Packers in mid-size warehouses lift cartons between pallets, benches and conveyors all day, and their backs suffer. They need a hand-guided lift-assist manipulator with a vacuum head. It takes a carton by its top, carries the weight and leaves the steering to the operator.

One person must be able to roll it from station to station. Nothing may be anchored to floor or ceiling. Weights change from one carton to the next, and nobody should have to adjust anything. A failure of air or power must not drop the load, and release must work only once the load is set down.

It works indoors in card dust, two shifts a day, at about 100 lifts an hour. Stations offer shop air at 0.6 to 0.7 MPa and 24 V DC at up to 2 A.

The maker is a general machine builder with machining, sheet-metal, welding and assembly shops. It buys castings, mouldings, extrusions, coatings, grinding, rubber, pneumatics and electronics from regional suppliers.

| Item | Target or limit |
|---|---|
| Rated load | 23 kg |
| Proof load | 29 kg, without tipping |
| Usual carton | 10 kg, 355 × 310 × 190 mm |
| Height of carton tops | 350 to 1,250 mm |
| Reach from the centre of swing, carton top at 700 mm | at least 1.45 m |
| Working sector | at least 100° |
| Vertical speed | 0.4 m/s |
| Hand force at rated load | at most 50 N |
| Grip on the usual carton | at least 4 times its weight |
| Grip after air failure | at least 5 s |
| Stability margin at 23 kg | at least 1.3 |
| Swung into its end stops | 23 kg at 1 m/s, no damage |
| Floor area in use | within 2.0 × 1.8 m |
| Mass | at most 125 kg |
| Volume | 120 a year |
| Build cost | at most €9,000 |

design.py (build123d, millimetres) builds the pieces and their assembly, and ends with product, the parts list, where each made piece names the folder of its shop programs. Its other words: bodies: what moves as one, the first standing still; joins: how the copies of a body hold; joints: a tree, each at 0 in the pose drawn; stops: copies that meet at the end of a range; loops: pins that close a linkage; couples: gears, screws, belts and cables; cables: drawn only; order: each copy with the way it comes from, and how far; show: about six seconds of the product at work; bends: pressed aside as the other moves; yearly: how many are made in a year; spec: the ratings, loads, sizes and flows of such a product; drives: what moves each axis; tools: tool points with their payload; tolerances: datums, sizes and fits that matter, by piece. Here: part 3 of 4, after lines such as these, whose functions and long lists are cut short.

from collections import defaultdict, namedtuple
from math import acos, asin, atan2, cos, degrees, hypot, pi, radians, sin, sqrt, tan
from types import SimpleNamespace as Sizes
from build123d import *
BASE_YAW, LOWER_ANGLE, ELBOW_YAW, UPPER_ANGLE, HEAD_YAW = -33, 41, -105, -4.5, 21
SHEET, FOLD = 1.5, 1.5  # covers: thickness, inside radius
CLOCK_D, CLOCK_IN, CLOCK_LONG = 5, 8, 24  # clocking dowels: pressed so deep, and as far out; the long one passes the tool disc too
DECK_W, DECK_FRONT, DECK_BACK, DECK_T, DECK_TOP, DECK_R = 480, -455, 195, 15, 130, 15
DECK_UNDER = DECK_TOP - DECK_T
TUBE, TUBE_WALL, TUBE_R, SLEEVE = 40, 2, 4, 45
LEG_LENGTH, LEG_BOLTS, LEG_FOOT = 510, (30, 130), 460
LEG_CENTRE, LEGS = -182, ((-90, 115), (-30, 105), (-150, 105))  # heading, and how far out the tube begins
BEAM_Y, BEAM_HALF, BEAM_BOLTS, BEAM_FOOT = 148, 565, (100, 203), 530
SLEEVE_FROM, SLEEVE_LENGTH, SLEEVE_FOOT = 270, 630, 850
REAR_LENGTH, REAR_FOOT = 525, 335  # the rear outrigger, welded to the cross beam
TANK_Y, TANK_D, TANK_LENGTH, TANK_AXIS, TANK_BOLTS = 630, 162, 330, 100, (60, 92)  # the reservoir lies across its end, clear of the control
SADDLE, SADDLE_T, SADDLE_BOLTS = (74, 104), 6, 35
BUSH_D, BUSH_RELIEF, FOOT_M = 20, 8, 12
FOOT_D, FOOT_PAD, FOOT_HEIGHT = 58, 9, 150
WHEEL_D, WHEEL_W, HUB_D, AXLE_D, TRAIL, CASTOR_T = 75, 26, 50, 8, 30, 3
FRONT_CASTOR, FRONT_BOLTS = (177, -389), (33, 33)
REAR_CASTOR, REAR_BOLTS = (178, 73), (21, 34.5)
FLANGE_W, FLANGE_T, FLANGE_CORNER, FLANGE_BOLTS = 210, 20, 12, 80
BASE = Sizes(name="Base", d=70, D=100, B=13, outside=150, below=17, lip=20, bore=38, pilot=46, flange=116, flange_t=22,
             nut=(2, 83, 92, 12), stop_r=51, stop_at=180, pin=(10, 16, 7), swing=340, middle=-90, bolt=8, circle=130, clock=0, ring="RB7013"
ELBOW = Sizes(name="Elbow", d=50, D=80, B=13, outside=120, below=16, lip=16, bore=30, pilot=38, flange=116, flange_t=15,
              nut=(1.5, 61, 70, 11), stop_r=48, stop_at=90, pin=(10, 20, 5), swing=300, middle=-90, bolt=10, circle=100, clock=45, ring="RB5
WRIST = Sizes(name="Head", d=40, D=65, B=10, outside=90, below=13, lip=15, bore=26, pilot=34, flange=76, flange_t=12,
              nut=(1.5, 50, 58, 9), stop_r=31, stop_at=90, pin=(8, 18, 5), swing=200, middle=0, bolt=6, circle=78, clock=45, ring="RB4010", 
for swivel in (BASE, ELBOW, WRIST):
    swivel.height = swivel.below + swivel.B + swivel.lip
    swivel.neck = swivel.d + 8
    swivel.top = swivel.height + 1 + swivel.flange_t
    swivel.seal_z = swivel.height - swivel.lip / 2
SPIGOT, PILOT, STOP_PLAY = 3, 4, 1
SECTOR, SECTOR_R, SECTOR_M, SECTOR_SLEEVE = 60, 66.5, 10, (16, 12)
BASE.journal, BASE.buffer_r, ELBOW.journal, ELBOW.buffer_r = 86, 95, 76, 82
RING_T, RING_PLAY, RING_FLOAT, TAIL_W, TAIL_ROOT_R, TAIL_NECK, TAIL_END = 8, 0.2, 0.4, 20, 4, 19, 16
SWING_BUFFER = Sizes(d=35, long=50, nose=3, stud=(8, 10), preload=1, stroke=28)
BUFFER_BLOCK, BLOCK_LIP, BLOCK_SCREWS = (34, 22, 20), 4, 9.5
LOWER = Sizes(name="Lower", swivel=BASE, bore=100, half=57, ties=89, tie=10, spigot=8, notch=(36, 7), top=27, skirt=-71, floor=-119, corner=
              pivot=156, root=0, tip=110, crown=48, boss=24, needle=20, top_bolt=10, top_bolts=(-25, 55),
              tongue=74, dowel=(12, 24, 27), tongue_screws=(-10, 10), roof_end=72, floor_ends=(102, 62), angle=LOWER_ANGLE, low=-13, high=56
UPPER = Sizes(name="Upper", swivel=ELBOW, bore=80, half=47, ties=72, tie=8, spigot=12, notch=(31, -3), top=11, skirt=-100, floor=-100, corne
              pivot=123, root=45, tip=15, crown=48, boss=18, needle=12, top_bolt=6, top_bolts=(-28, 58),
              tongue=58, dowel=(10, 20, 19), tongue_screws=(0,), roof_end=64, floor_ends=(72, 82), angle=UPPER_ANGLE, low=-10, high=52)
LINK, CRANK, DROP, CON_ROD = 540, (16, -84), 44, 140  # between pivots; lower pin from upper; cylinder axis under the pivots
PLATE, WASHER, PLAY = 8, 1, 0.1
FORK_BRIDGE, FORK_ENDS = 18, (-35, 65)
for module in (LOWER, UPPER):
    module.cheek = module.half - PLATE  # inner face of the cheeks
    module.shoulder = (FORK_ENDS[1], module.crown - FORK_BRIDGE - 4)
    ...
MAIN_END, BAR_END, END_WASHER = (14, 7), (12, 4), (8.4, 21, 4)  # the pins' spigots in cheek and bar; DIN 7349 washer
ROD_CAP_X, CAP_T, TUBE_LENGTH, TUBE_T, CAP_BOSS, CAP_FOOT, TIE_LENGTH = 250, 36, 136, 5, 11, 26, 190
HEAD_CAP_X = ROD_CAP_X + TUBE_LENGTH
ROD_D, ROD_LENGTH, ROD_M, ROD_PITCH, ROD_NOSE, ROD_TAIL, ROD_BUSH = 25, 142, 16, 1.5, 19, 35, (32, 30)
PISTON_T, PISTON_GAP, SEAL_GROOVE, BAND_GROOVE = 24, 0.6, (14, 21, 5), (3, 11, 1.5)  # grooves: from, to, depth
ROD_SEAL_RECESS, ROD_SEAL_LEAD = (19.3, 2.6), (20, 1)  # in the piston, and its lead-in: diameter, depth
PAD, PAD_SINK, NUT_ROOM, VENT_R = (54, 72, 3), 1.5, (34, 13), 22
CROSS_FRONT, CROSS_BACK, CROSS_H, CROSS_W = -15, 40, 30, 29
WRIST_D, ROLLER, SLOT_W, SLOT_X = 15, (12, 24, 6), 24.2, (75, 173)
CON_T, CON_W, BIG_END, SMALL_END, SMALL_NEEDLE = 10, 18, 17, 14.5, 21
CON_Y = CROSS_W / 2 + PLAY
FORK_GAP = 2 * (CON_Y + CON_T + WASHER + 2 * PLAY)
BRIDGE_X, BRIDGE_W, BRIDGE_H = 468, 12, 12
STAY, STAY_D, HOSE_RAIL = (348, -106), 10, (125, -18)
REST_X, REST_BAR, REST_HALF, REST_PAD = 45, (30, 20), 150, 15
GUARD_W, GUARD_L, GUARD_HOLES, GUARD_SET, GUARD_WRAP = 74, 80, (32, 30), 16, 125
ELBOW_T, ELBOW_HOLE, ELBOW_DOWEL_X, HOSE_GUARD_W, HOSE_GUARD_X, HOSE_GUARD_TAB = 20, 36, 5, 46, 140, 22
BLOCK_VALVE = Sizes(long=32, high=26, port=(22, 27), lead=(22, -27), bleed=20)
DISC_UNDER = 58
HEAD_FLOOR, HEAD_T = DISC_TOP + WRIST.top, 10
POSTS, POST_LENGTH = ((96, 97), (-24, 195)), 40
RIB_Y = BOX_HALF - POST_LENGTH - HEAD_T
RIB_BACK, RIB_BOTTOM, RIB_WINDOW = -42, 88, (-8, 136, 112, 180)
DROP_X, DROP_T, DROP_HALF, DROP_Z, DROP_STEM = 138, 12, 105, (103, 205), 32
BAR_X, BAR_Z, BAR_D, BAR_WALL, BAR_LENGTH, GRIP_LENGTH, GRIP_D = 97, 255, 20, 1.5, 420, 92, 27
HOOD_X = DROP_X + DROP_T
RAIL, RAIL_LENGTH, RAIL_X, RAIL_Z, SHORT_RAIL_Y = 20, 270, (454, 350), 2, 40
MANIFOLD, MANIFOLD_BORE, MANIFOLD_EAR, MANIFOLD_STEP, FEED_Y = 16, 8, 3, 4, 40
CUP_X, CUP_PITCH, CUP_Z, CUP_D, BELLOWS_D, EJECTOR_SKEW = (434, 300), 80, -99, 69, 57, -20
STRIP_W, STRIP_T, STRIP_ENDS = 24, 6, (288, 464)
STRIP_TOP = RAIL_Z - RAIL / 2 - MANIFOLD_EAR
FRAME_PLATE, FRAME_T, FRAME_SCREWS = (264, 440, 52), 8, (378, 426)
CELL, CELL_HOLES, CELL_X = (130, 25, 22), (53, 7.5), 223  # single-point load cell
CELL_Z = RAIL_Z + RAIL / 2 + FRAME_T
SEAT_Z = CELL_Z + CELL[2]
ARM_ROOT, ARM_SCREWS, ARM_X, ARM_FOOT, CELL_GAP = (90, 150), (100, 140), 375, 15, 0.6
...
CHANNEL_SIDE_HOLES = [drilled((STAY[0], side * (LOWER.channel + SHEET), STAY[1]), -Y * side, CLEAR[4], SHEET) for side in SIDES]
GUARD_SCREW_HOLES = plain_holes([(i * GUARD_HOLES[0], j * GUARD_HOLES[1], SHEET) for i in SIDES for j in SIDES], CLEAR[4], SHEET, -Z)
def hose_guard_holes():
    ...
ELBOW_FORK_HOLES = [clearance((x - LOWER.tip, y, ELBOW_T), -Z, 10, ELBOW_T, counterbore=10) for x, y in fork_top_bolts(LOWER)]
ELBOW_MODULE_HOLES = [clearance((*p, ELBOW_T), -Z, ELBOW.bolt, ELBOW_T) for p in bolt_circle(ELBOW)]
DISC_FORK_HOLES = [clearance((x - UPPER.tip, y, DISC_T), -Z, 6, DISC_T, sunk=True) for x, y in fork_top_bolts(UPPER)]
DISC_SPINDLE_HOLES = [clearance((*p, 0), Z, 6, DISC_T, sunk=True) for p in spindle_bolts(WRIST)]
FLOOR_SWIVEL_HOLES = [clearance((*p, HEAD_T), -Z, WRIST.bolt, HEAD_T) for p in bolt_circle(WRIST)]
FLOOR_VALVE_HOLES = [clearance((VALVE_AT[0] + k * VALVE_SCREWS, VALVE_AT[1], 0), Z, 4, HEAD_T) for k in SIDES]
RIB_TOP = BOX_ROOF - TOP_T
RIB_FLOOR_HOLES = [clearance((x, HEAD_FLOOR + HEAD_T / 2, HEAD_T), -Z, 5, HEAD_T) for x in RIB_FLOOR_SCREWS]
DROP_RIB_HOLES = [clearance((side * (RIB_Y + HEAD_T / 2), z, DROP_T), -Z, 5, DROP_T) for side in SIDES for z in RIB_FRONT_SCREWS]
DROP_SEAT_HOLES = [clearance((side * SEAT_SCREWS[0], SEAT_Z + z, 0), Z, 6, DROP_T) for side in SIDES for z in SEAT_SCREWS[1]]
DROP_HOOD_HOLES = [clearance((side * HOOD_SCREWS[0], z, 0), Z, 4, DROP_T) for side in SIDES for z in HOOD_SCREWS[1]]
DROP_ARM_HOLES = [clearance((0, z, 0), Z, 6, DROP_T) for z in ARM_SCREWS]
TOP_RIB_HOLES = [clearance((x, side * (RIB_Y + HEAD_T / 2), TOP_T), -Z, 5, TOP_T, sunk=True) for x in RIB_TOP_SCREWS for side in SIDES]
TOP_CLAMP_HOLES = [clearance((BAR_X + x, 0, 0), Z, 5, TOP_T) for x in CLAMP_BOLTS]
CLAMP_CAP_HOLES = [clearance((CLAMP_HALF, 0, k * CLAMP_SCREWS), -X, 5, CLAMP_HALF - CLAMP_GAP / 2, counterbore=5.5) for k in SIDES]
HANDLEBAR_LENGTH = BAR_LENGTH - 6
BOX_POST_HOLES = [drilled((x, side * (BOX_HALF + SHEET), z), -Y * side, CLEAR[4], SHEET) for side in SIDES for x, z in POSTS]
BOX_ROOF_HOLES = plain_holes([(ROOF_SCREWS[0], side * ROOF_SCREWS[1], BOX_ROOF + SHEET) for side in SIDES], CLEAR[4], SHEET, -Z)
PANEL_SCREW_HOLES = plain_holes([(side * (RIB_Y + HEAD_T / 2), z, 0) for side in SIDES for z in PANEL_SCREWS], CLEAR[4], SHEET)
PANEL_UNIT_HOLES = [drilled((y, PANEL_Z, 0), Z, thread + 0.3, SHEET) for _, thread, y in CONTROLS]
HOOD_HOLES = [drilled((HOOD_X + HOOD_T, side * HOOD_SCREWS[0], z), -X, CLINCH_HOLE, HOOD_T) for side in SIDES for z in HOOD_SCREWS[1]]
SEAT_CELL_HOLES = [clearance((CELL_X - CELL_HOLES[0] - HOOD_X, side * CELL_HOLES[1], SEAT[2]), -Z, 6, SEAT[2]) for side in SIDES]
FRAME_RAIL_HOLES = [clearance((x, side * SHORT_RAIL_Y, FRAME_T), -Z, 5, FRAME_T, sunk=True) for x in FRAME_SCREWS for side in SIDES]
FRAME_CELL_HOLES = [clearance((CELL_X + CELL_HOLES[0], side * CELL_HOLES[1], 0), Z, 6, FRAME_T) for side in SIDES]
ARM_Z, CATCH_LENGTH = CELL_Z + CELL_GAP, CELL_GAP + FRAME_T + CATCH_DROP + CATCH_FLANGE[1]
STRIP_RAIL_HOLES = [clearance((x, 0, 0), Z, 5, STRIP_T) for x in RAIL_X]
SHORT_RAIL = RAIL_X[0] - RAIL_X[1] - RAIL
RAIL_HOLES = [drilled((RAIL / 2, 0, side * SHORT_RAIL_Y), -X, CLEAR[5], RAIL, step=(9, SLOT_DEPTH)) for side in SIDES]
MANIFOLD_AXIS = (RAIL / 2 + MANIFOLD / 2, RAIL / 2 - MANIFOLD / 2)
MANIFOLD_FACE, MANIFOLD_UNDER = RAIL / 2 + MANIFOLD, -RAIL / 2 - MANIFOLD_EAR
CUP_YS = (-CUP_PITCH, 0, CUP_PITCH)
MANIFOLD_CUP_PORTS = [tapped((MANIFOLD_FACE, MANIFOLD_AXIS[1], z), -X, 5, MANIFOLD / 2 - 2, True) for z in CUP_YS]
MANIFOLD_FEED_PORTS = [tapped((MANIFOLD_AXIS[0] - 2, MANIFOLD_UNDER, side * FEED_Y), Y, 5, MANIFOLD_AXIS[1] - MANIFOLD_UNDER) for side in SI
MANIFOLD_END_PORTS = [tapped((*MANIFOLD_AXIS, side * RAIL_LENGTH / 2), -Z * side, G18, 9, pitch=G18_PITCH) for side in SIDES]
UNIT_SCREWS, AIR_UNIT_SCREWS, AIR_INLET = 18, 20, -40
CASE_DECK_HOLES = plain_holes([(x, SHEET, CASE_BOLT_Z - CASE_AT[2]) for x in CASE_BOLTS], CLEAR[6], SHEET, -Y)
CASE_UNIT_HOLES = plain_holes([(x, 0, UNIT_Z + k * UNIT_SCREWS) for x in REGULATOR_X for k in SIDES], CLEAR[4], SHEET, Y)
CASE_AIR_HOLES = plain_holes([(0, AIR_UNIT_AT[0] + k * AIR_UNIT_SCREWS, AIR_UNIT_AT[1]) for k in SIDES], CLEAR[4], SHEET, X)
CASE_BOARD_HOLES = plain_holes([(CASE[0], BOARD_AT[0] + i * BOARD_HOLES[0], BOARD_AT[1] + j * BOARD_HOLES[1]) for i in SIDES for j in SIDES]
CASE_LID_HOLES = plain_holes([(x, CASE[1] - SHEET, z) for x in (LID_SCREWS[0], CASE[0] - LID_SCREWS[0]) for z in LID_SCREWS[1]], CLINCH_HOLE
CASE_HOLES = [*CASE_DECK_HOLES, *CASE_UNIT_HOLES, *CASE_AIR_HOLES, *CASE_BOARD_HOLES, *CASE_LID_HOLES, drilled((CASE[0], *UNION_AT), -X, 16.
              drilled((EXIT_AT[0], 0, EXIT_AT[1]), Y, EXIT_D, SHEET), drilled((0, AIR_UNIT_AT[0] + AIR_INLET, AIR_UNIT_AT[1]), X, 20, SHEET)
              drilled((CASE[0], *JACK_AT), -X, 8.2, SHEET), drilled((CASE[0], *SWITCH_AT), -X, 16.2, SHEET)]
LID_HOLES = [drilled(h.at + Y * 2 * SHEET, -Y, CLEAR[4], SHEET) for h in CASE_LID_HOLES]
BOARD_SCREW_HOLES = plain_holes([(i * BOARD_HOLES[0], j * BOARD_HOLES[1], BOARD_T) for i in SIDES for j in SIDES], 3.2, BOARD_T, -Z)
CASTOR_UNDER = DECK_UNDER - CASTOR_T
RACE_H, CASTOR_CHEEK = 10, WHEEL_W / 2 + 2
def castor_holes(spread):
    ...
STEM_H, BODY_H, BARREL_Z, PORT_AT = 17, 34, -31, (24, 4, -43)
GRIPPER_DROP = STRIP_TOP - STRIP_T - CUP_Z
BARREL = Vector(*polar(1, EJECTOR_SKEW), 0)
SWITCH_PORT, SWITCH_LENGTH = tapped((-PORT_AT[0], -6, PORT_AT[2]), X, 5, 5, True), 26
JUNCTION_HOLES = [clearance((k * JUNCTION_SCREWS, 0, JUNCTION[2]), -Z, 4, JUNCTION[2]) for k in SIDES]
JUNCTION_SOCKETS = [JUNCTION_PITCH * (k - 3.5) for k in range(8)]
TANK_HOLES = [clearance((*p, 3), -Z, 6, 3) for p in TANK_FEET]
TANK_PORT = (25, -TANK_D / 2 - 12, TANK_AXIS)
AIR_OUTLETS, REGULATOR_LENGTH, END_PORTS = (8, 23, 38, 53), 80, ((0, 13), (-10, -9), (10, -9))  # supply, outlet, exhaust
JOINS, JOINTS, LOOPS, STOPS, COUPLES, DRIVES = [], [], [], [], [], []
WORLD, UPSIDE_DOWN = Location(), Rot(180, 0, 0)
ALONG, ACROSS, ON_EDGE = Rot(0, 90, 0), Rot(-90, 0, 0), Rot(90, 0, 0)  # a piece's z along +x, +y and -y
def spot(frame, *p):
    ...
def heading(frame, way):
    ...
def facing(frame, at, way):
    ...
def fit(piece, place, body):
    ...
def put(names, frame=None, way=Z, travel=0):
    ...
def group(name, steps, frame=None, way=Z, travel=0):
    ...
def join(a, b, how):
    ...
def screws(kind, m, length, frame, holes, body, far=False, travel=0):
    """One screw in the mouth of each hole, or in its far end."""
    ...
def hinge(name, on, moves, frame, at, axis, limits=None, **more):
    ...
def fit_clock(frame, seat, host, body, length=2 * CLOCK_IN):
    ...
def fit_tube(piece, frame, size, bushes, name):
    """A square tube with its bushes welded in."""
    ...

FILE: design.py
def fit_foot(x, y, top):
    foot = [fit(piece, Pos(x, y, 0), "frame") for piece in ("Foot", "Foot pad")]
    return [put(foot, WORLD, -Z, FOOT_HEIGHT), put(fit("Nut M12", Pos(x, y, top), "frame"), WORLD, Z, 40)]


def fit_castor(name, centre, spread, swivels):
    at, kind = Pos(*centre, 0), "Swivel castor" if swivels else "Fixed castor"
    parts, carrier = [fit(kind, at, "frame")], name + " fork" if swivels else "frame"
    axle = at * (Pos(-TRAIL, 0, WHEEL_D / 2) * ACROSS if swivels else Pos(0, 0, WHEEL_D / 2) * ALONG)
    if swivels:
        parts.append(fit("Castor fork", at, carrier))
        hinge(name + " swivel", "frame", carrier, at, (0, 0, CASTOR_UNDER - RACE_H), Z)
    parts += [fit(f"{kind} {piece}", axle, name + " wheel") for piece in ("hub", "tyre")]
    hinge(name + " wheel", carrier, name + " wheel", axle, (0, 0, 0), Z)
    return [put(parts, WORLD, -Z, 30), *screws("Cap", 8, 25, at, castor_holes(spread), "frame")]


def fit_dolly():
    deck = Pos(0, 0, DECK_UNDER)
    steps, feet, middle = [put(fit("Deck", deck, "frame"))], [], DECK_UNDER - TUBE / 2
    for side, hand in zip(SIDES, ("right", "left")):
        steps += fit_castor(f"front {hand} castor", (side * FRONT_CASTOR[0], FRONT_CASTOR[1]), FRONT_BOLTS, True)
        steps += fit_castor(f"rear {hand} castor", (side * REAR_CASTOR[0], REAR_CASTOR[1]), REAR_BOLTS, False)
    for k, leg in enumerate(LEGS, 1):
        steps += [fit_tube("Outrigger", Pos(*leg_point(leg, 0), middle) * Rot(0, 0, leg[0]), TUBE, LEG_BUSHES, f"outrigger {k}"), put(f"@outrigger {k}", WORLD, -Z, 30)]
        feet += fit_foot(*leg_point(leg, LEG_FOOT), DECK_UNDER)
    beam = fit_tube("Cross beam", Pos(-BEAM_HALF, BEAM_Y, middle), TUBE, BEAM_BUSHES, "cross beam")
    beam["steps"] += [fit_tube("Rear outrigger", Pos(0, REAR_Y, middle) * Rot(0, 0, 90), TUBE, REAR_BUSHES, "rear outrigger"), put("@rear outrigger", WORLD, Y, 10)]
    join("Rear outrigger-1", "Cross beam-1", "weld")  # all round; ground flush on top, under the deck
    steps += [beam, put("@cross beam", WORLD, -Z, 30)]
    feet += fit_foot(0, REAR_Y + REAR_FOOT, DECK_UNDER)
    steps += screws("Hex", FOOT_M, 45, deck, DECK_LEG_HOLES, "frame")
    for side, hand in zip(SIDES, ("right", "left")):
        frame = Pos(side * SLEEVE_FROM, BEAM_Y, DECK_UNDER + TUBE_WALL - SLEEVE / 2) * Rot(0, 0, 90 - 90 * side)
        steps += [fit_tube("Extension", frame, SLEEVE, [SLEEVE_FOOT - SLEEVE_FROM], f"{hand} extension"), put(f"@{hand} extension", frame, X, BEAM_HALF - SLEEVE_FROM + 10)]
        feet += [step for x in (BEAM_FOOT, SLEEVE_FOOT) for step in fit_foot(side * x, BEAM_Y, DECK_UNDER + TUBE_WALL)]
    steps += feet + screws("Cap", 10, 12, deck, DECK_SPARE_HOLES[1::2], "frame") + screws("Hex", 6, 12, deck, DECK_SIDE_HOLES, "frame")
    DOWELS.extend(join(fit("Dowel 10x20", Pos(h.at.X, h.at.Y, DECK_TOP - 11), "frame"), "Deck-1", "press") for h in DECK_DOWEL_HOLES)
    return group("dolly", steps + [put(DOWELS, WORLD, Z, 15), put(join(fit("Deck grommet", deck, "frame"), "Deck-1", "press"), WORLD, -Z, DECK_T + 5)])


DOWELS = []


def fit_swing_ring(s, at, carrier, **more):
    """The ring with its block and buffers; it gives as far as a buffer's stroke."""
    body, block = f"{s.name.lower()} swing ring", at * Pos(-s.buffer_r, 0, RING_T)
    ring, give = fit(f"{s.name} swing ring", at, body), round(degrees(asin((SWING_BUFFER.stroke - SWING_BUFFER.preload) / s.buffer_r)), 1)
    s.buffers = [fit("Swing buffer", facing(block, (0, side * BUFFER_BLOCK[1] / 2, BUFFER_BLOCK[2] / 2), Y * side), body) for side in SIDES]
    hinge(body, carrier, body, at, (0, 0, RING_T / 2), Z, [-give, give], **more)
    return ring, body, [put(ring), put(fit("Buffer block", block, body), at, Z, 10), *screws("Sunk", 5, 16, at, tail_holes(s), body),
                        *(put(buffer, at, Y * side, SWING_BUFFER.stud[1] + 2) for buffer, side in zip(s.buffers, SIDES))]

def fit_swivel(s, mount, yaw, outer, inner):
    """mount: the housing's place; the spindle stands turned by yaw in it."""
    turned = mount * Rot(0, 0, yaw)
    housing, spindle = fit(f"{s.name} housing", mount, outer), fit(f"{s.name} spindle", turned, inner)
    dowel = "Dowel {}x{}".format(*s.pin), turned * Pos(*polar(s.stop_r, s.stop_at), s.height - s.pin[2])
    rings = [fit(f"{s.name} bearing {ring} ring", mount * Pos(0, 0, s.below), body) for ring, body in (("inner", inner), ("outer", outer))]
    steps, outside = [put(spindle)], [put(housing), fit_clock(mount, housing_holes(s)[-1], housing, outer)]
    if s is BASE:
        swing_ring, body, parts = fit_swing_ring(s, turned * Pos(0, 0, s.height + WASHER), inner, after={"base swivel": s.middle - yaw})
        pin, ends = join(fit(*dowel, body), swing_ring, "press"), [housing] * 2
        steps += [*group(body, [parts[0], put(pin, mount, Z, s.pin[1]), *parts[1:]], mount, -Z, s.height + 10),
                  put(fit("Slide washer", turned * Pos(0, 0, s.height), body), mount, -Z, s.height)]
    else:
        pin = join(fit(*dowel, inner), spindle, "press")
        steps.append(put(pin, mount, -Z, s.pin[1]))
    if s is ELBOW:
        swing_ring, body, parts = fit_swing_ring(s, mount * Pos(0, 0, s.height) * UPSIDE_DOWN, outer)
        ends = [swing_ring] * 2
        outside += group(body, parts, mount, Z, RING_T + 4)
    if s is WRIST:
        start, sweep = stop_arc(s)
        places = Pos(0, 0, s.height - buffer_size(s)[1]) * Rot(0, 0, start), Pos(0, 0, s.height) * Rot(0, 0, start + sweep) * UPSIDE_DOWN
        ends = [join(fit("Head buffer", mount * place, outer), housing, "glue") for place in places]
        outside.append(put(ends, mount, Z, 12))
    s.limits, s.stops = [s.middle + k * s.swing / 2 - yaw for k in (-1, 1)], [[pin, end] for end in ends]
    steps += [put(join(fit(f"{s.name} dust seal", turned * Pos(0, 0, s.seal_z), inner), spindle, "press"), mount, -Z, s.height),
              fit_clock(turned, spindle_holes(s)[-1], spindle, inner, CLOCK_LONG if s is WRIST else 2 * CLOCK_IN),
              *group(f"{s.name.lower()} housing", outside, mount, -Z, s.height + 5), put(rings, mount, -Z, s.below + s.B + 5),
              put(join(fit(f"{s.name} locknut", turned * Pos(0, 0, s.below - s.nut[3]), inner), spindle, "glue"), mount, -Z, s.below + 5),  # thread locker
              put(fit(f"{s.name} spigot ring", mount * Pos(0, 0, -SPIGOT), outer), mount, -Z, s.below + 5)]
    if s is BASE:
        steps += screws("Set", 6, 8, mount, [h._replace(at=h.at + h.along * 1.5) for h in GREASE_PORTS], outer)
    return steps


def fit_post(hole, mount):
    """A sleeve on a screw. The sector posts go in with high-strength thread locker and stay; the park posts go in dry."""
    sleeve = fit("Sector sleeve", mount * Pos(hole.at), "frame")
    return [put(sleeve, mount, Z, 25), *screws("Cap", SECTOR_M, 30, mount, [hole._replace(at=hole.at + Z * SECTOR_SLEEVE[1])], "frame")]


def swivel_joint(name, s, on, moves, frame, **more):
    hinge(name, on, moves, frame, (0, 0, 0), Z, s.limits, **more)
    STOPS.extend({"joint": name, "at": end, "between": pair} for end, pair in zip(s.limits, s.stops))


def wrist_x(angle):
    """How far along the link the wrist pin stands."""
    c, s = cos(radians(angle)), sin(radians(angle))
    return CRANK[0] * c + CRANK[1] * s + sqrt(CON_ROD ** 2 - (CRANK[1] * c - CRANK[0] * s + DROP) ** 2)


def fit_fork(m, piece, frame, body):
    fork = fit(piece, frame, body)
    dowels = [fit_clock(frame, seat, fork, body) for seat in ELBOW_DOWELS if piece == "Lower outer fork"]
    return [put(fork), *dowels, *(put([join(fit(f"Needle bearing 20x{m.needle}", facing(frame, (x, side * m.fork, z), -Y * side), body), fork, "press") for x, z in ((0, 0), CRANK)],
                             frame, Y * side, m.needle + 3) for side in SIDES)]


def fit_base_yoke():
    at, body = LOWER.turret * Pos(-BASE.buffer_r, 0, BASE.buffer_z), "lower turret"
    return [*(fit_clock(LOWER.at_root, seat, "Lower inner fork-1", body) for seat in FORK_YOKE_DOWELS), put(fit("Base yoke", at, body), at, -X, CLOCK_IN + 3),
            *screws("Cap", 8, 25, at, BASE_YOKE_SCREW_HOLES, body)]


def fit_elbow_plate(frame):
    at, body = frame * Pos(-ELBOW.buffer_r, 0, ELBOW_T + ELBOW.buffer_z), "lower bracket"
    plate = fit("Elbow plate", frame, body)
    return [*group("elbow plate", [put(plate), *(fit_clock(frame, seat, plate, body) for seat in PLATE_YOKE_DOWELS)], WORLD, Z, 15),
            *screws("Cap", 10, 25, frame, ELBOW_FORK_HOLES, body),
            put(fit("Elbow yoke", at, body), at, Z, CLOCK_IN + 3), *screws("Sunk", 8, 20, at, ELBOW_YOKE_SCREW_HOLES, body)]


def fit_pivots(m, frame, link_body, bar_body, at_tip=False):
    """Both pins of a fork, with their washers and spacers; at the root the connecting rods fill the lower pin."""
    inner = [fit("Fork spacer", frame * Pos(x, PLAY - FORK_GAP / 2, z) * ACROSS, body) for (x, z), body in (((0, 0), link_body), (CRANK, bar_body))[:1 + at_tip]]
    pins = [fit(f"{m.name} main pin", frame * ACROSS, link_body), fit(f"{m.name} bar pin", frame * Pos(CRANK[0], 0, CRANK[1]) * ACROSS, bar_body)]
    return [put(inner, frame, -X if at_tip else Z, 50), put(pins, frame, Y, 2 * m.half + 10), *(put([fit("Thrust washer", facing(frame, (0, side * (m.fork + PLAY / 2), 0), Y * side), link_body),
            fit("Side spacer", facing(frame, (CRANK[0], side * (m.fork + PLAY / 2), CRANK[1]), Y * side), bar_body)], frame, Y * side, 20) for side in SIDES)]


def fit_cylinder(m, link, body, piston_body):
    axis = link * Pos(0, 0, -DROP)
    cross = axis * Pos(wrist_x(m.angle), 0, 0)
    rod = cross * Pos(CROSS_BACK, 0, 0) * ALONG
    piston = rod * Pos(0, 0, ROD_LENGTH)
    m.caps, caps, steps = (axis * Pos(ROD_CAP_X, 0, 0), axis * Pos(HEAD_CAP_X, 0, 0) * Rot(0, 0, 180)), [], []
    for frame, end in zip(m.caps, ("rod", "head")):
        caps.append(cap := fit(f"{m.name} {end} cap", frame, body))
        pad = join(fit("Stop ring", frame * Pos(m.spigot - PAD_SINK, 0, 0) * ALONG, body), cap, "glue")
        steps.append([put(cap), put(join(fit(f"{m.name} cap seal", frame * Pos(m.spigot / 2, 0, 0) * ALONG, body), cap, "press"), frame, X, 15), put(pad, frame, X, 8),
                      fit_clock(frame, cap_dowel(m), cap, body)])
    steps[0] += [put(join(fit("Rod bush", m.caps[0] * Pos(m.spigot - ROD_BUSH[1], 0, 0) * ALONG, body), caps[0], "press"), link, X, 35),
                 put(fit("Breather", facing(m.caps[0], (-CAP_T, 0, -VENT_R), -X), body), link, -X, 10)]
    m.valve = axis * Pos(HEAD_CAP_X + CAP_T, 0, 0)
    steps[1].append(put(fit("Block valve", m.valve, body), link, X, 15))
    m.rod, m.piston = fit("Piston rod", rod, piston_body), fit(f"{m.name} piston", piston, piston_body)
    inside = [put(m.rod), put(fit("Rod seal", piston * Pos(0, 0, ROD_SEAL_RECESS[1] / 2), piston_body), link, X, ROD_TAIL + 5), put(m.piston, link, X, ROD_TAIL + 5),
              put(fit(f"{m.name} piston seal", piston * Pos(0, 0, SEAL_GROOVE[0] + 0.3), piston_body), link, X, 15),
              put(fit(f"{m.name} wear band", piston * Pos(0, 0, BAND_GROOVE[0] + 0.1), piston_body)) | {"in_place": "opened"},
              put(join(fit("Piston nut", piston * Pos(0, 0, PISTON_T), piston_body), m.rod, "glue"), link, X, 15)]  # thread locker
    m.tube = fit(f"{m.name} tube", m.caps[0] * ALONG, body)
    ties = [h._replace(at=h.at + h.along * CAP_T, along=-h.along) for h in cap_axial_holes(m, True)[:4]]
    return [*steps[0], put(m.tube, link, X, 20), *group(f"{m.name} piston", inside, link, X, 330), *group(f"{m.name} head cap", steps[1], link, X, 30),
            *screws("Cap", m.tie, TIE_LENGTH, m.caps[0], ties, body), put(join(fit("Crosshead", cross, piston_body), m.rod, "glue"), link, -X, 25)], cross  # thread locker


def fit_cheek(m, piece, frame, dowel_x, side, body, travel=20):
    at = frame * Pos(0, m.half if side > 0 else -m.cheek, 0) * ON_EDGE
    holes = cheek_holes(m, dowel_x, side)
    cheek = fit(f"{m.name} {piece} {'left' if side > 0 else 'right'}", at, body)
    dowels = [join(fit("Dowel {}x{}".format(*m.dowel), facing(at, h.at, h.along), body), cheek, "press") for h in holes[1:3]]
    tongue = screws("Sunk", 8, 20, at, holes[3:3 + len(m.tongue_screws)], body)
    return [put(cheek, frame, Y * side, travel), put(dowels, frame, Y * side, m.dowel[1] + 5), *tongue], (at, holes[0], body)


def fit_pin_end(at, hole, body):
    """A thick washer draws the cheek against the main pin's shoulder."""
    washer = fit("Pin washer", facing(at, hole.at, -hole.along), body)
    return [put(washer, at, -hole.along, 5), *screws("Button", 8, 20, at, [hole._replace(at=hole.at - hole.along * END_WASHER[2])], body)]


def fit_module(m, mount, yaw):
    """From the inner fork to the outer one; mount is the swivel housing's place."""
    name = m.name.lower()
    turret, body, bars, piston, rods, bracket = (f"{name} {part}" for part in ("turret", "link", "bars", "piston", "rods", "bracket"))
    m.turret = mount * Rot(0, 0, yaw)
    m.at_root = root = m.turret * Pos(m.root, 0, m.swivel.top + m.pivot)
    m.link = link = root * Rot(0, -m.angle, 0)
    m.at_tip = tip = link * Pos(LINK, 0, 0) * Rot(0, m.angle, 0)
    crank, tilt = root * Pos(CRANK[0], 0, CRANK[1]), Rot(0, -m.angle, 0)
    cylinder, cross = fit_cylinder(m, link, body, piston)
    reach = (crank.inverse() * cross).position
    slant = crank * Rot(0, -degrees(atan2(reach.Z, reach.X)), 0)

    fork = fit_fork(m, f"{m.name} inner fork", root, turret) + (fit_base_yoke() if m is LOWER else [])
    steps = [*group(f"{name} inner fork", fork, root, Z, 40), *screws("Cap", 10, 25, root, inner_fork_bolts(m), turret, True)]
    for side, hand in zip(SIDES, ("left", "right")):
        at = slant * Pos(0, side * (CON_Y + CON_T / 2) + CON_T / 2, 0) * ON_EDGE
        rod = fit("Connecting rod", at, rods)
        needles = [join(fit(piece, at * Pos(x, 0, 0), rods), rod, "press") for piece, x in (("Needle bearing 20x10", 0), ("Needle bearing 15x10", CON_ROD))]
        steps += [put(fit("Thrust washer", facing(crank, (0, side * (FORK_GAP / 2 - PLAY / 2), 0), -Y * side), bars), slant, X, 80),
                  *group(f"{name} {hand} rod", [put(rod), put(needles, at, Z, 15)], slant, X, 80)]
    steps += [put(fit("Centre spacer", crank * Pos(0, -CROSS_W / 2, 0) * ACROSS, bars), slant, X, 200), *fit_pivots(m, root, body, bars),
              *group(f"{name} cylinder", cylinder, link, X, 50), put(pin := fit(f"{m.name} wrist pin", cross * ACROSS, piston), link, Y, 2 * m.half),
              *screws("Set", 6, 8, cross, [CROSSHEAD_HOLES[2]._replace(at=Z * (WRIST_D / 2 + 8))], piston)]
    pin_ends = []
    for side, hand in zip(SIDES, ("left", "right")):
        at, roller = facing(cross, (0, side * m.cheek, 0), Y * side), f"{name} {hand} roller"
        rings = [join(fit("Roller inner ring", at, piston), pin, "press"), fit("Roller outer ring", at, roller)]
        hinge(roller, piston, roller, at, (0, 0, ROLLER[2] / 2), Z)
        cheek, pivot = fit_cheek(m, "root cheek", link, ROOT_DOWEL, side, body)
        COUPLES.append({"follows": roller, "drive": piston, "between": [rings[1], cheek[0]["put"][0]], "friction": True})
        spacer = fit(f"{m.name} wrist spacer", facing(cross, (0, side * (CON_Y + CON_T + PLAY), 0), Y * side), piston)
        steps += [put(spacer, link, Y * side, m.half - CON_Y), put(rings, link, Y * side, 12), put(fit("Circlip", at * Pos(0, 0, ROLLER[2]), piston)) | {"in_place": "opened"}, *cheek]
        pin_ends.append(pivot)
    (left, left_pivot), (right, right_pivot) = (fit_cheek(m, "tip cheek", link * Pos(LINK, 0, 0), TIP_DOWEL, side, body) for side in SIDES)
    steps += [*left, *group(f"{name} outer fork", fit_fork(m, f"{m.name} outer fork", tip, bracket) + fit_pivots(m, tip, body, bars, True), link, -Y, 30), *right]
    for side in SIDES:
        at = crank * tilt * Pos(0, side * m.bar, 0) * (ACROSS if side > 0 else ON_EDGE)
        steps.append(put(fit("Parallel bar", at, bars), link, Y * side, 15))
        steps += screws("Sunk", 8, 20, at, BAR_HOLES, bars)
    steps += [step for end in (*pin_ends, left_pivot, right_pivot) for step in fit_pin_end(*end)]
    steps.append(put(fit(f"{m.name} hose rail", link * Pos(HOSE_RAIL[0], 0, HOSE_RAIL[1]) * ACROSS, body), link, Z, 30))
    for (at, _, _), side in zip(pin_ends, SIDES):
        steps += screws("Sunk", 4, 16, at, cheek_holes(m, ROOT_DOWEL, side)[-1:], body)

    travel = [wrist_x(angle) - wrist_x(m.angle) for angle in (m.high, m.low)]
    hinge(f"{name} lift", turret, body, root, (0, 0, 0), -Y, [m.low - m.angle, m.high - m.angle])
    hinge(f"{name} level", body, bracket, tip, (0, 0, 0), -Y)
    hinge(f"{name} bars", turret, bars, crank, (0, 0, 0), -Y)
    JOINTS.append({"name": f"{name} piston", "type": "slide", "on": body, "moves": piston, "at": spot(m.caps[0], 0, 0, 0), "axis": heading(link, X), "range": travel})
    hinge(f"{name} wrist pin", piston, rods, cross, (0, 0, 0), -Y)
    LOOPS.extend([{"between": [bars, bracket], "at": spot(tip, CRANK[0], 0, CRANK[1]), "axis": heading(root, -Y)},
                  {"between": [rods, bars], "at": spot(crank, 0, 0, 0), "axis": heading(root, -Y)}])
    area = pi / 4 * m.bore ** 2  # rated at 0.5 MPa, 0.7 at most
    # The cylinder only balances, and the hand moves the arm; its "brake" is the block valve, which traps the air
    DRIVES.append({"joint": f"{name} piston", "by": [m.tube, m.piston], "rated": round(0.5 * area), "peak": round(0.7 * area), "speed": 75, "brake": True})
    return steps


def fit_guard(plane, frame, body, rolled=False):
    at = frame * plane.location
    way = Vector(0, *polar(1, 90 - rolled * GUARD_WRAP / 2))
    return [put(fit("Root guard" if rolled else "Fork guard", at, body), at, way, 45 if rolled else 15), *screws("Button", 4, 8, at, GUARD_SCREW_HOLES, body)]


def fit_covers(m):
    name, link, steps = m.name.lower(), m.link, []
    body = f"{name} link"
    if m is UPPER:
        steps.append(put(fit("Cover bridge", link * Pos(BRIDGE_X, 0, BRIDGE_Z), body), link, Z, 20))
        for side in SIDES:
            steps += screws("Sunk", 4, 16, link * Pos(LINK, m.half if side > 0 else -m.cheek, 0) * ON_EDGE, cheek_holes(m, TIP_DOWEL, side)[-1:], body)
    channel = [put(fit(f"{m.name} channel", link, body))]
    if m is LOWER:
        channel += [put(fit("Channel stay", link * Pos(STAY[0], 0, STAY[1]) * ACROSS, body), link, Z, 60), *screws("Button", 4, 8, link, CHANNEL_SIDE_HOLES, body)]
    steps += group(f"{name} channel", channel, link, -Z, 65) if m is LOWER else [put(channel[0]["put"], link, -Z, 30)]
    return [*steps, *screws("Button", 4, 8, link, channel_floor_holes(m), body), *fit_guard(inner_guard(m), m.at_root, f"{name} turret", m is UPPER),
            put(fit(f"{m.name} cover", link, body), link, Z, 125), *screws("Button", 4, 8, link, cover_holes(m), body)]


def fit_rest():
    at = LOWER.link * Pos(REST_X, 0, LOWER.top)
    bar = fit("Rest bar", at, "lower link")
    pad = join(fit("Rest pad", at * Pos(0, 0, REST_BAR[1]), "lower link"), bar, "glue")
    return [put(bar, at, Z, 10), *screws("Cap", 4, 12, at, REST_SCREW_HOLES, "lower link", travel=REST_BAR[1] + 12), put(pad, at, Z, 10)]


def fit_panel_unit(piece, nut, frame, hole, body):
    return [put(fit(piece, facing(frame, hole.at, -hole.along), body), frame, -hole.along, 36),
            put(fit(nut, facing(frame, hole.at + hole.along * SHEET, hole.along), body), frame, hole.along, 36)]


def fit_cup_frame(head):
    rails = [head * Plane((x, 0, RAIL_Z), x_dir=X * way, z_dir=-Y * way).location for x, way in zip(RAIL_X, SIDES)]
    nut = lambda x, y, way, turn: fit("Slot nut", head * Pos(x, y, RAIL_Z + way * RAIL / 2) * Rot(90 - 90 * way, 0, 0) * Rot(0, 0, turn), "head")
    steps = []
    for at, x, end in zip(rails, RAIL_X, ("front", "rear")):
        rail = fit("Cross rail", at, "head")
        cap = join(fit("Rail cap", head * Pos(x, -RAIL_LENGTH / 2, RAIL_Z) * ON_EDGE, "head"), rail, "press")
        parts = [put(rail), *(put(nut(x, y, -1, 90), head, Y, RAIL_LENGTH) for y in CUP_YS), put(cap, head, -Y, 10)]
        if end == "rear":
            for side, hand in zip(SIDES, ("right", "left")):
                short = fit("Short rail", head * Pos(sum(RAIL_X) / 2, side * SHORT_RAIL_Y, RAIL_Z) * ALONG, "head")
                steps += group(f"{hand} short rail", [put(short), *(put(nut(u, side * SHORT_RAIL_Y, 1, 0), head, X, SHORT_RAIL) for u in FRAME_SCREWS)], head, -X, 15)
            steps += screws("Cap", 5, 25, rails[0], RAIL_HOLES, "head")
        steps += group(f"{end} rail", parts, head, -X, 15) + screws("Cap", 5, 25, at, RAIL_HOLES, "head") if end == "rear" else parts
    for at, x, way, end in zip(rails, RAIL_X, SIDES, ("front", "rear")):
        parts = [put(fit("Manifold", at, "head")), put([fit("Push-in fitting", facing(at, h.at, X), "head") for h in MANIFOLD_CUP_PORTS], at, X, 8),
                 *(put(fit("Port plug", facing(at, h.at, -h.along), "head"), at, -h.along, 10) for h in MANIFOLD_END_PORTS)]
        for y, toward in ((-FEED_Y, -way), (FEED_Y, -1))[:1 if end == "front" else 2]:
            port = head * Plane((x + way * MANIFOLD_FEED_PORTS[0].at.X, y, STRIP_TOP), x_dir=X * toward, z_dir=-Z).location
            parts.append(put(fit("Push-in elbow", port, "head"), head, -Z, 8))
        if end == "front":
            parts.append(put(fit("Feed plug", facing(at, MANIFOLD_FEED_PORTS[1].at, -Y), "head"), at, -Y, 8))
        steps += group(f"{end} manifold", parts, at, X, 25)
    for k, y in enumerate(CUP_YS, 1):
        strip = head * Pos(0, y, STRIP_TOP - STRIP_T)
        steps += [put(fit("Holder strip", strip, "head"), head, -Z, 20), *screws("Cap", 5, 14, strip, STRIP_RAIL_HOLES, "head")]
    for k, (x, way, y) in enumerate(((x, way, y) for x, way in zip(CUP_X, SIDES) for y in CUP_YS), 1):
        at = head * Pos(x, y, STRIP_TOP - STRIP_T) * Rot(0, 0, 90 - 90 * way)
        unit = [fit("Holder stem", at, "head"), fit("Ejector", at, "head"), fit("Silencer", facing(at, Z * BARREL_Z - BARREL * 40, -BARREL), "head")]
        cup = [join(fit("Bellows", at * Pos(0, 0, -STEM_H - BODY_H), "head"), unit[1], "press"), fit("Cup lip", at * Pos(0, 0, -GRIPPER_DROP), "head")]
        gripper = [put(unit), put(fit("Vacuum switch", facing(at, SWITCH_PORT.at, -X), "head"), at, -X, 6)]
        steps += [*group(f"gripper {k}", gripper, head, -Z, 20), put(fit("Nut M8", at * Pos(0, 0, STRIP_T), "head"), head, Z, 12), put(cup, head, -Z, 12)]
        GRIPPERS.append((at, rails[way < 0], y * -way))
    return steps


def fit_weigher(head):
    """The drop plate, with the load cell and frame plate that hang from it, and their overload stop."""
    drop, seat, plate = head * end_plane(DROP_X).location, head * Pos(HOOD_X, 0, SEAT_Z), head * Pos(0, 0, CELL_Z - FRAME_T)
    cell = [put(fit("Frame plate", plate, "head")), put(fit("Load cell", head * Pos(CELL_X, 0, CELL_Z), "head"), head, Z, 10), *screws("Cap", 6, 20, plate, FRAME_CELL_HOLES, "head")]
    catch = head * Pos(ARM_X, 0, ARM_Z - CATCH_LENGTH)
    steps = [put(fit("Drop plate", drop, "head")), put(fit("Cell seat", seat, "head"), head, X, 10), *screws("Cap", 6, 25, drop, DROP_SEAT_HOLES, "head"),
             *group("load cell", cell, head, -Z, 20), *screws("Cap", 6, 50, seat, SEAT_CELL_HOLES, "head"),
             put(fit("Stop arm", head * Pos(0, DROP_T / 2, 0) * ON_EDGE, "head"), head, X, 10), *screws("Cap", 6, 25, drop, DROP_ARM_HOLES, "head"),
             put(fit("Stop sleeve", catch, "head"), head, -Z, 15), *screws("Cap", 6, 25, catch, [clearance((0, 0, 0), Z, 6, CATCH_LENGTH)], "head")]
    return [*group("drop plate", steps, head, X, 20), *screws("Cap", 5, 20, drop, DROP_RIB_HOLES, "head")], drop, plate


GRIPPERS = []


def fit_head(tip, head):
    """tip: under the head swivel, on the upper fork."""
    disc_at, floor = tip * Pos(0, 0, DISC_UNDER), head * Pos(0, 0, HEAD_FLOOR)
    swivel = fit_swivel(WRIST, floor * UPSIDE_DOWN, HEAD_YAW, "head", "upper bracket")
    swivel += [put(fit("Tool disc", disc_at, "upper bracket"), tip, -Z, 10), *screws("Sunk", 6, 16, disc_at, DISC_SPINDLE_HOLES, "upper bracket")]
    steps = [*group("head swivel", swivel, tip, Z, 20), *screws("Sunk", 6, 16, disc_at, DISC_FORK_HOLES, "upper bracket")]
    valve = fit("Vacuum valve", floor * Pos(*VALVE_AT, HEAD_T), "head")
    steps += [*group("head floor", [put(fit("Head floor", floor, "head")), put(valve, head, Z, 10), *screws("Cap", 4, 16, floor, FLOOR_VALVE_HOLES, "head")], head, Z, 15),
              *screws("Cap", 6, 20, floor, FLOOR_SWIVEL_HOLES, "head")]
    for side in SIDES:
        rib = head * Pos(0, side * (RIB_Y + HEAD_T / 2) + HEAD_T / 2, 0) * ON_EDGE
        steps += [put(fit("Head rib", rib, "head"), head, Y * side, 15), *screws("Cap", 5, 20, rib, RIB_FLOOR_HOLES, "head", side > 0),
                  put([fit("Box post", facing(head, (x, side * (RIB_Y + HEAD_T), z), Y * side), "head") for x, z in POSTS], head, Y * side, 12)]
    weigher, drop, plate = fit_weigher(head)
    steps += weigher
    top, clamp = head * Pos(0, 0, RIB_TOP), head * Pos(BAR_X, 0, BAR_Z)
    steps += [*group("top plate", [put(fit("Top plate", top, "head")), put(fit("Bar clamp", clamp, "head"), head, Z, 10), *screws("Cap", 5, 14, top, TOP_CLAMP_HOLES, "head")], head, Z, 20),
              *screws("Sunk", 5, 16, top, TOP_RIB_HOLES, "head")]
    steps += [*group("cup frame", fit_cup_frame(head), head, -Z, 20), *screws("Sunk", 5, 12, plate, FRAME_RAIL_HOLES, "head")]
    hood = fit("Hood", head, "head")
    nuts = [join(fit("Clinch nut M4", facing(head, h.at, X), "head"), hood, "press") for h in HOOD_HOLES]
    steps += [*group("hood", [put(hood), put(nuts, head, X, 5)], head, Z, 210), *screws("Cap", 4, 16, drop, DROP_HOOD_HOLES, "head")]
    panel, junction = head * end_plane(RIB_BACK - SHEET).location, head * Pos(JUNCTION_AT[0], -RIB_Y - HEAD_T, JUNCTION_AT[1]) * ON_EDGE
    controls = [put(fit("Control panel", panel, "head"))]
    for (piece, size, _), hole in zip(CONTROLS, PANEL_UNIT_HOLES):
        controls += fit_panel_unit(piece, f"Panel nut M{size}", panel, hole, "head")
    steps += [*group("control panel", controls, head, -X, 40), *screws("Button", 4, 8, panel, PANEL_SCREW_HOLES, "head"),
              put(fit("Junction block", junction, "head"), head, -Y, 30), *screws("Cap", 4, 25, junction, JUNCTION_HOLES, "head")]
    steps += [put(fit("Head box", head, "head"), head, -X, 200), *screws("Button", 4, 8, head, BOX_POST_HOLES + BOX_ROOF_HOLES, "head")]  # once all is plugged in
    bar = fit("Handlebar", clamp * ACROSS, "head")
    steps += [put(bar, head, X, 25), put(join(fit("Clamp cap", clamp, "head"), bar, "clamp"), head, X, 20), *screws("Cap", 5, 25, clamp, CLAMP_CAP_HOLES, "head")]
    return steps + [put(join(fit("Grip", facing(clamp, Y * side * HANDLEBAR_LENGTH / 2, Y * side), "head"), bar, "press"), head, Y * side, GRIP_LENGTH) for side in SIDES]


CASE_FRAME = Pos(*CASE_AT)
BOARD_FRAME = CASE_FRAME * Plane((CASE[0] - STANDOFF, *BOARD_AT), x_dir=-Y, z_dir=-X).location
AIR_FRAME = CASE_FRAME * Pos(SHEET, *AIR_UNIT_AT)
UNIT_FRAMES = [CASE_FRAME * Pos(x, SHEET, UNIT_Z) for x in REGULATOR_X]
TANK_FRAME = Pos(0, TANK_Y, DECK_UNDER + SADDLE_T)
INLET_FRAME = AIR_FRAME * Plane((0, AIR_INLET, 0), x_dir=Z, z_dir=-X).location

def fit_controls():
    case = CASE_FRAME
    box = fit("Control box", case, "frame")
    steps = [put(box), put([join(fit("Clinch nut M4", facing(case, h.at, -Y), "frame"), box, "press") for h in CASE_LID_HOLES], case, -Y, 5),
             put([join(fit("Standoff", facing(case, h.at, -X), "frame"), box, "press") for h in CASE_BOARD_HOLES], case, X, 10),
             put(join(fit("Grommet", case * Pos(CASE_HOLES[-4].at) * ACROSS, "frame"), box, "press"), case, -Y, 10),
             *fit_panel_unit("Supply socket", "Panel nut M8", case, CASE_HOLES[-2], "frame"), *fit_panel_unit("Power switch", "Panel nut M16", case, CASE_HOLES[-1], "frame"),
             *fit_panel_unit("Bulkhead union", "Panel nut M16", case, CASE_HOLES[-5], "frame"), put(fit("Control board", BOARD_FRAME, "frame"), case, -X, 10), *screws("Cap", 3, 6, BOARD_FRAME, BOARD_SCREW_HOLES, "frame"),
             put(fit("Air unit", AIR_FRAME, "frame"), case, X, 20), *screws("Button", 4, 8, case, CASE_AIR_HOLES, "frame"), put(fit("Inlet elbow", INLET_FRAME, "frame"), case, -X, 15),
             put([fit("Pressure regulator", at, "frame") for at in UNIT_FRAMES], case, Y, 20),
             *screws("Button", 4, 8, case, CASE_UNIT_HOLES, "frame")]
    return [*group("control box", steps, case, Y, 20), *screws("Cap", 6, 12, case, CASE_DECK_HOLES, "frame"),
            put(fit("Control lid", case, "frame"), case, Y, CASE[1] + 5), *screws("Button", 4, 8, case, LID_HOLES, "frame")]


def fit_reservoir():
    saddle = TANK_FRAME * Pos(0, 0, -SADDLE_T)
    steps = [put(fit("Saddle", saddle, "frame"), WORLD, Z, 10), *screws("Hex", FOOT_M, 30, saddle, SADDLE_LEG_HOLES, "frame")]
    return [*steps, put(fit("Reservoir", TANK_FRAME, "frame"), WORLD, Z, 20), *screws("Hex", 6, 12, TANK_FRAME, TANK_HOLES, "frame")]


FLANGE_FRAME = Pos(0, 0, DECK_TOP)
BASE_MOUNT = FLANGE_FRAME * Pos(0, 0, FLANGE_T)
ORDER = [*fit_dolly(), put(fit("Base flange", FLANGE_FRAME, "frame"), WORLD, Z, 15), *screws("Cap", 12, 25, FLANGE_FRAME, FLANGE_SCREW_HOLES, "frame"),
         *group("base swivel", fit_swivel(BASE, BASE_MOUNT, BASE_YAW, "frame", "lower turret"), WORLD, Z, 15),
         *screws("Cap", BASE.bolt, 60, BASE_MOUNT, housing_holes(BASE)[:4], "frame")]
# The sector posts end the base's swing, well before the stop pin meets the ends of its groove
BASE.limits, BASE.stops = [BASE.middle + k * SECTOR - BASE_YAW for k in (-1, 1)], [["Base swing ring-1", f"Sector sleeve-{k}"] for k in (2, 1)]
swivel_joint("base swivel", BASE, "frame", "lower turret", BASE_MOUNT * Pos(0, 0, BASE.below + BASE.B / 2))
ORDER += [step for hole in SECTOR_HOLES for step in fit_post(hole, BASE_MOUNT)]
ORDER += [step for hole in DECK_SPARE_HOLES[::2] for step in fit_post(hole, Pos(0, 0, DECK_UNDER))]  # the park posts, in their place while the arm works
ORDER += fit_module(LOWER, BASE_MOUNT, BASE_YAW)
ELBOW_PLATE = LOWER.at_tip * Pos(LOWER.tip, 0, LOWER.crown)
ELBOW_MOUNT = ELBOW_PLATE * Pos(0, 0, ELBOW_T)
ORDER += [*fit_elbow_plate(ELBOW_PLATE),
          *group("elbow swivel", fit_swivel(ELBOW, ELBOW_MOUNT, ELBOW_YAW, "lower bracket", "upper turret"), WORLD, Z, 40),
          *screws("Cap", ELBOW.bolt, 35, ELBOW_PLATE, ELBOW_MODULE_HOLES, "lower bracket", True)]
swivel_joint("elbow swivel", ELBOW, "lower bracket", "upper turret", ELBOW_MOUNT * Pos(0, 0, ELBOW.below + ELBOW.B / 2))
ORDER += fit_module(UPPER, ELBOW_MOUNT, ELBOW_YAW)
TIP = UPPER.at_tip * Pos(UPPER.tip, 0, UPPER.crown - DISC_UNDER)
HEAD = TIP * Rot(0, 0, HEAD_YAW)
ORDER += [*fit_controls(), *fit_reservoir(), put(fit("Hose guard", LOWER.at_tip, "lower bracket"), LOWER.at_tip, (1, 0, -1), 20),
          *screws("Button", 4, 8, LOWER.at_tip, hose_guard_holes(), "lower bracket"), *fit_guard(outer_guard(UPPER), UPPER.at_tip, "upper bracket"),
          *fit_covers(LOWER), *fit_rest(), *fit_covers(UPPER), *fit_head(TIP, HEAD),
          put(fit("Carton", HEAD * Pos(*CARTON_AT, CUP_Z) * Rot(0, 0, CARTON_YAW), "head"), WORLD, -Z, 20)]
swivel_joint("head swivel", WRIST, "upper bracket", "head", HEAD * Pos(0, 0, HEAD_FLOOR - WRIST.below - WRIST.B / 2))


# ================================================================ hoses and cables
Line = namedtuple("Line", "d finish base elbow row notch")  # places in the bundle: in the two spindles, between a fork's pins, in the caps' notches
BLUE_TUBE, PALE_TUBE, BLACK_TUBE, GREY_CABLE = "#3f7fd0 plastic", "#e6dcae plastic", "#141416 plastic", "#55585c plastic"
LOWER_LEAD = Line(4, GREY_CABLE, (0, -13), None, -19.5, (-29, None))
UPPER_LEAD = Line(4, GREY_CABLE, (-8, -9), (-5, -8), -14.5, (-23.5, -25))
TRUNK = Line(6, GREY_CABLE, (7, -6), (5, -7), -8.5, (-17, -17))
VACUUM_AIR = Line(8, PALE_TUBE, (-7, 0), (-5, 1), -0.5, (15.5, 16))
UPPER_AIR = Line(8, BLUE_TUBE, (7, 4), (4, 5), 8.5, (24, 24.5))  # 8 x 6 tube: at full speed it costs 14 N at the hand
LOWER_AIR = Line(8, BLUE_TUBE, (-2, 10.5), None, 17.5, (32.5, None))
LINES = (LOWER_LEAD, UPPER_LEAD, TRUNK, VACUUM_AIR, UPPER_AIR, LOWER_AIR)
BEND, PLUG = 3.15, 11  # bend radius in diameters; height of a plug over the board's underside
# The lines pass so close under both main pins of a link that one end gives what the other takes, about 25 mm, and they slide in the notches.
# Those that end at a block valve take it from their bow in the fork. Nothing grips them in a swivel, so each twist spreads over 300 mm or more.
UNDER_PIN = 23


def on(body, frame, *corners):
    return [(body, Vector(spot(frame, *p))) for p in corners]


def cable(d, finish, corners, bend=BEND):
    """Straights from corner to corner, each corner rounded."""
    ways = [(b[1] - a[1]).normalized() for a, b in zip(corners, corners[1:])]
    marks = [(*corners[0], ways[0])]
    for (body, p), a, b in zip(corners[1:], ways, ways[1:]):
        half = radians(a.get_angle(b)) / 2
        if half < 0.01:
            marks.append((body, p, b))
            continue
        middle = [(body, p + (b - a).normalized() * bend * d * (1 / cos(half) - 1), (a + b).normalized())] * (half > 0.4)
        marks += [(body, p - a * bend * d * tan(half), a), *middle, (body, p + b * bend * d * tan(half), b)]
    marks.append((*corners[-1], ways[-1]))
    return {"d": d, "finish": finish, "through": [[body, [round(v, 2) for v in p], [round(v, 4) for v in way]] for body, p, way in marks]}


def socket(name, *corners):
    """From a plug on the board, through corners in the control box."""
    return on("frame", BOARD_FRAME, (*SOCKETS[name][:2], PLUG)) + on("frame", CASE_FRAME, *corners)


def socket_at(name):
    return BOARD_AT[0] - SOCKETS[name][0], BOARD_AT[1] + SOCKETS[name][1]


def end_port(k, port):
    x, z = END_PORTS[port]
    return REGULATOR_X[k] + x, SHEET + REGULATOR_LENGTH + 6, UNIT_Z + z


def to_base(line):
    """Out through the box's grommet, under the cross beam and up through the deck's grommet."""
    (u, v), z = line.base, CASE_AT[2] + EXIT_AT[1]
    return on("frame", CASE_FRAME, (EXIT_AT[0] + u, 18, EXIT_AT[1] + v)) + on("frame", WORLD, (CASE_AT[0] + EXIT_AT[0] + u, 100, z + v), (u, v, z + v), (u, v, DECK_UNDER - 5), (u, v, DECK_TOP))


def notch_at(line, m):
    return line.notch[m is UPPER], m.notch[1] + 7.5


def through_root(line, m):
    """Up the spindle, in a bow up the fork, close under the main pin, over the hose rail and through the notches of both caps."""
    name, (u, v), rail = m.name.lower(), line.base if m is LOWER else line.elbow, HOSE_RAIL[1] + STAY_D / 2 + line.d / 2 + 1
    rise = [(u - m.root, v, 5 - m.pivot), (u - m.root, v, 22 - m.pivot), (-25, line.row, -88) if m is LOWER else (-48, line.row, -60), (-18, line.row, -UNDER_PIN - 12)]
    return [*on(f"{name} turret", m.at_root, *rise), *on(f"{name} link", m.link, (12, line.row, -UNDER_PIN), (HOSE_RAIL[0], line.row, rail), (190, *notch_at(line, m)), (HEAD_CAP_X, *notch_at(line, m)))]


def to_block_valve(line, m, port):
    x = HEAD_CAP_X + CAP_T + port[0]
    return on(f"{m.name.lower()} link", m.link, (x, *notch_at(line, m)), (x, port[1], BLOCK_VALVE.high / 2 + 5 - DROP))


def to_tip(line, m):
    return on(f"{m.name.lower()} link", m.link, (HEAD_CAP_X + CAP_T + 18, *notch_at(line, m)), (LINK - 50, line.row, -UNDER_PIN), (LINK - 14, line.row, -UNDER_PIN))


def to_elbow(line):
    (u, v), x = line.elbow, LOWER.tip
    return to_tip(line, LOWER) + on("lower bracket", LOWER.at_tip, (24, line.row, -UNDER_PIN), (x + u, v, -6 - 1.5 * u), (x + u, v, LOWER.crown))


def to_head(line):
    x, y = UPPER.tip + 5, 4 if line is VACUUM_AIR else -6
    return to_tip(line, UPPER) + on("upper bracket", UPPER.at_tip, (x + 6, y, -UNDER_PIN - 2), (x, y, UPPER.crown - FORK_BRIDGE))


def up_the_arm(line, start):
    lower = start + to_base(line) + through_root(line, LOWER)
    return lower + to_elbow(line) + through_root(line, UPPER) if line.elbow else lower


def in_box(*corners):
    return on("frame", CASE_FRAME, *corners)


def in_head(*corners):
    return on("head", HEAD, *corners)


def air_outlet(k):
    return SHEET + 46, AIR_UNIT_AT[0] + AIR_OUTLETS[k], AIR_UNIT_AT[1]


def box_lines():
    """Air from the air unit to the regulators and the reservoir; leads between the board and the units."""
    w, z, union = CASE[0], AIR_UNIT_AT[1], Vector(spot(CASE_FRAME, CASE[0] + 10, *UNION_AT))
    ports, tank = [end_port(k, 0) for k in range(2)], Vector(spot(TANK_FRAME, *TANK_PORT))
    tubes = [in_box(air_outlet(3 - k), (p[0], *air_outlet(3 - k)[1:]), (p[0], 116, p[2]), p) for k, p in enumerate(ports)]
    tubes += [in_box(air_outlet(0), (w - 24, *UNION_AT)), on("frame", WORLD, union, (tank.X, union.Y, union.Z), (tank.X, tank.Y - 60, tank.Z), tank)]
    leads = [socket(name, (x, socket_at(name)[0], high), (x, 50, high), (x, 50, UNIT_Z + 25)) for name, x, high in (("J6", REGULATOR_X[0] + 15, 110), ("J5", REGULATOR_X[1] + 15, 104))]
    leads += [socket("J7", (w - 50, *socket_at("J7")), (w - 70, 143, 114), (66, 143, z - 13), (SHEET + 40, 134, z - 13)), socket("J1", (w - 55, *socket_at("J1")), (w - 55, *SWITCH_AT), (w - 24, *SWITCH_AT)),
              in_box((w - 13, *JACK_AT), (w - 45, *JACK_AT), (w - 45, SWITCH_AT[0], SWITCH_AT[1] - 5), (w - 24, SWITCH_AT[0], SWITCH_AT[1] - 5))]
    return [cable(8, BLUE_TUBE, corners) for corners in tubes] + [cable(3, GREY_CABLE, corners) for corners in leads]


def arm_lines():
    def air(k, line, back, side, high):
        x, y, z = end_port(k, 1)
        return up_the_arm(line, in_box((x, y, z), (x, back, z), (side, back, high), (side, 60, high)))

    def lead(name, line, side, low):
        y, z = socket_at(name)
        return up_the_arm(line, socket(name, (side, y, z), (side, y, low), (EXIT_AT[0] + line.base[0], 45, low), (EXIT_AT[0] + line.base[0], 32, EXIT_AT[1] + line.base[1])))

    (y, z), beside = socket_at("J2"), REGULATOR_X[1] + 32
    trunk = up_the_arm(TRUNK, socket("J2", (beside + 2, y, z), (beside + 14, 62, z - 3), (EXIT_AT[0] + TRUNK.base[0], 42, EXIT_AT[1] + TRUNK.base[1])))
    _, y, z = air_outlet(1)
    vacuum = up_the_arm(VACUUM_AIR, in_box(air_outlet(1), (beside, y, z), (beside, y + 8, EXIT_AT[1]), (beside + 4, 60, EXIT_AT[1])))
    x, y = JUNCTION_AT[0] - JUNCTION_SCREWS, -RIB_Y - HEAD_T - JUNCTION[2] / 2
    runs = {LOWER_AIR: air(0, LOWER_AIR, 138, 180, 46) + to_block_valve(LOWER_AIR, LOWER, BLOCK_VALVE.port),
            UPPER_AIR: air(1, UPPER_AIR, 126, 178, 36) + to_block_valve(UPPER_AIR, UPPER, BLOCK_VALVE.port),
            LOWER_LEAD: lead("J4", LOWER_LEAD, beside + 9, 10) + to_block_valve(LOWER_LEAD, LOWER, BLOCK_VALVE.lead),
            UPPER_LEAD: lead("J3", UPPER_LEAD, beside + 9, 17) + to_block_valve(UPPER_LEAD, UPPER, BLOCK_VALVE.lead),
            TRUNK: trunk + to_head(TRUNK) + in_head((0, -6, HEAD_FLOOR - 5), (0, -6, UNIT_BASE + 25), (x, y, UNIT_BASE + 25), (x, y, JUNCTION_AT[1] - JUNCTION[1] / 2)),
            VACUUM_AIR: vacuum + to_head(VACUUM_AIR) + in_head((0, 4, HEAD_FLOOR), (0, 4, VALVE_Z), (VALVE_AT[0] - 22, 0, VALVE_Z))}
    return [cable(line.d, line.finish, corners) for line, corners in runs.items()]


def head_lines():
    x, feed_z = VALVE_AT[0], STRIP_TOP - 7.5
    rear, front = RAIL_X[1] - MANIFOLD_FEED_PORTS[0].at.X, RAIL_X[0] + MANIFOLD_FEED_PORTS[0].at.X
    feed = in_head((x, 22, VALVE_Z), (x, 84, VALVE_Z), (x, 84, 76), (170, 70, 56), (250, FEED_Y, feed_z), (rear - 16, FEED_Y, feed_z))
    exhaust = in_head((x, -22, VALVE_Z), (x, -84, VALVE_Z), (x, -84, 76), (170, -84, 50), (255, -92, -6), (330, -165, -10), (420, -245, -24))
    lines = [cable(6, PALE_TUBE, run) for run in (feed, exhaust, in_head((rear + 16, -FEED_Y, feed_z), (front - 16, -FEED_Y, feed_z)))]
    for at, rail, z in GRIPPERS:
        fitting = (at.inverse() * rail * Pos(MANIFOLD_FACE + 12, MANIFOLD_AXIS[1], z)).position
        bow = max(fitting.X, PORT_AT[0]) + 30
        lines.append(cable(4, BLACK_TUBE, on("head", at, fitting, (bow, fitting.Y, fitting.Z), (bow, *PORT_AT[1:]), PORT_AT), 7))
    return lines + [cable(3, GREY_CABLE, in_head(*corners)) for corners in head_leads()]


def head_leads():
    """Each unit's lead goes out through the rib's window to a socket of the junction block; the six vacuum switches are wired in series."""
    xs, face, low = [JUNCTION_AT[0] + x for x in JUNCTION_SOCKETS], -RIB_Y - HEAD_T - JUNCTION[2] - 4, RIB_WINDOW[3] - 9
    ends = [(HEAD.inverse() * at * Pos(SWITCH_PORT.at - X * SWITCH_LENGTH)).position for at, _, _ in GRIPPERS]
    chain, middle, (y, z, _) = ends[:3] + ends[:2:-1], sum(CUP_X) / 2, LEAD_HOLE
    off = lambda p, dz=0: (middle + (p.X - middle) / 4, p.Y, p.Z + dz)
    loops = [[a, b] if abs(a.X - b.X) > 1 else [a, off(a), off(a, -22), off(b, -22), off(b), b] for a, b in zip(chain, chain[1:])]
    starts = [[(RIB_BACK - SHEET + (32 if size == 22 else 24), y, PANEL_Z), (x, y, low)] for (_, size, y), x in zip(CONTROLS[::-1], xs)]
    for end, x, up in ((chain[0], xs[4], 3), (chain[-1], xs[6], -3)):
        gap = (off(end)[0], -SHORT_RAIL_Y - RAIL)
        starts.append([end, off(end), (*gap, end.Z + 28), (*gap, 40 + up), (200, y - 5, z - 30 + up), (170, y - 5, z + up), (115, y - 5, z + up), (x, y - 5, low)])
    starts += [[(VALVE_AT[0] - 5, -11, UNIT_BASE + 56), (xs[5], -45, low)],
               [(CELL_X - 28, -CELL[1] / 2, CELL_Z + 11), (CELL_X - 28, y, CELL_Z + 11), (CELL_X - 28, y, z + 4), (xs[7] + 20, y, z + 4), (xs[7], -42, low)]]
    return loops + [[*start, (start[-1][0], face - 10, low), (start[-1][0], face - 10, JUNCTION_AT[1]), (start[-1][0], face, JUNCTION_AT[1])] for start in starts]
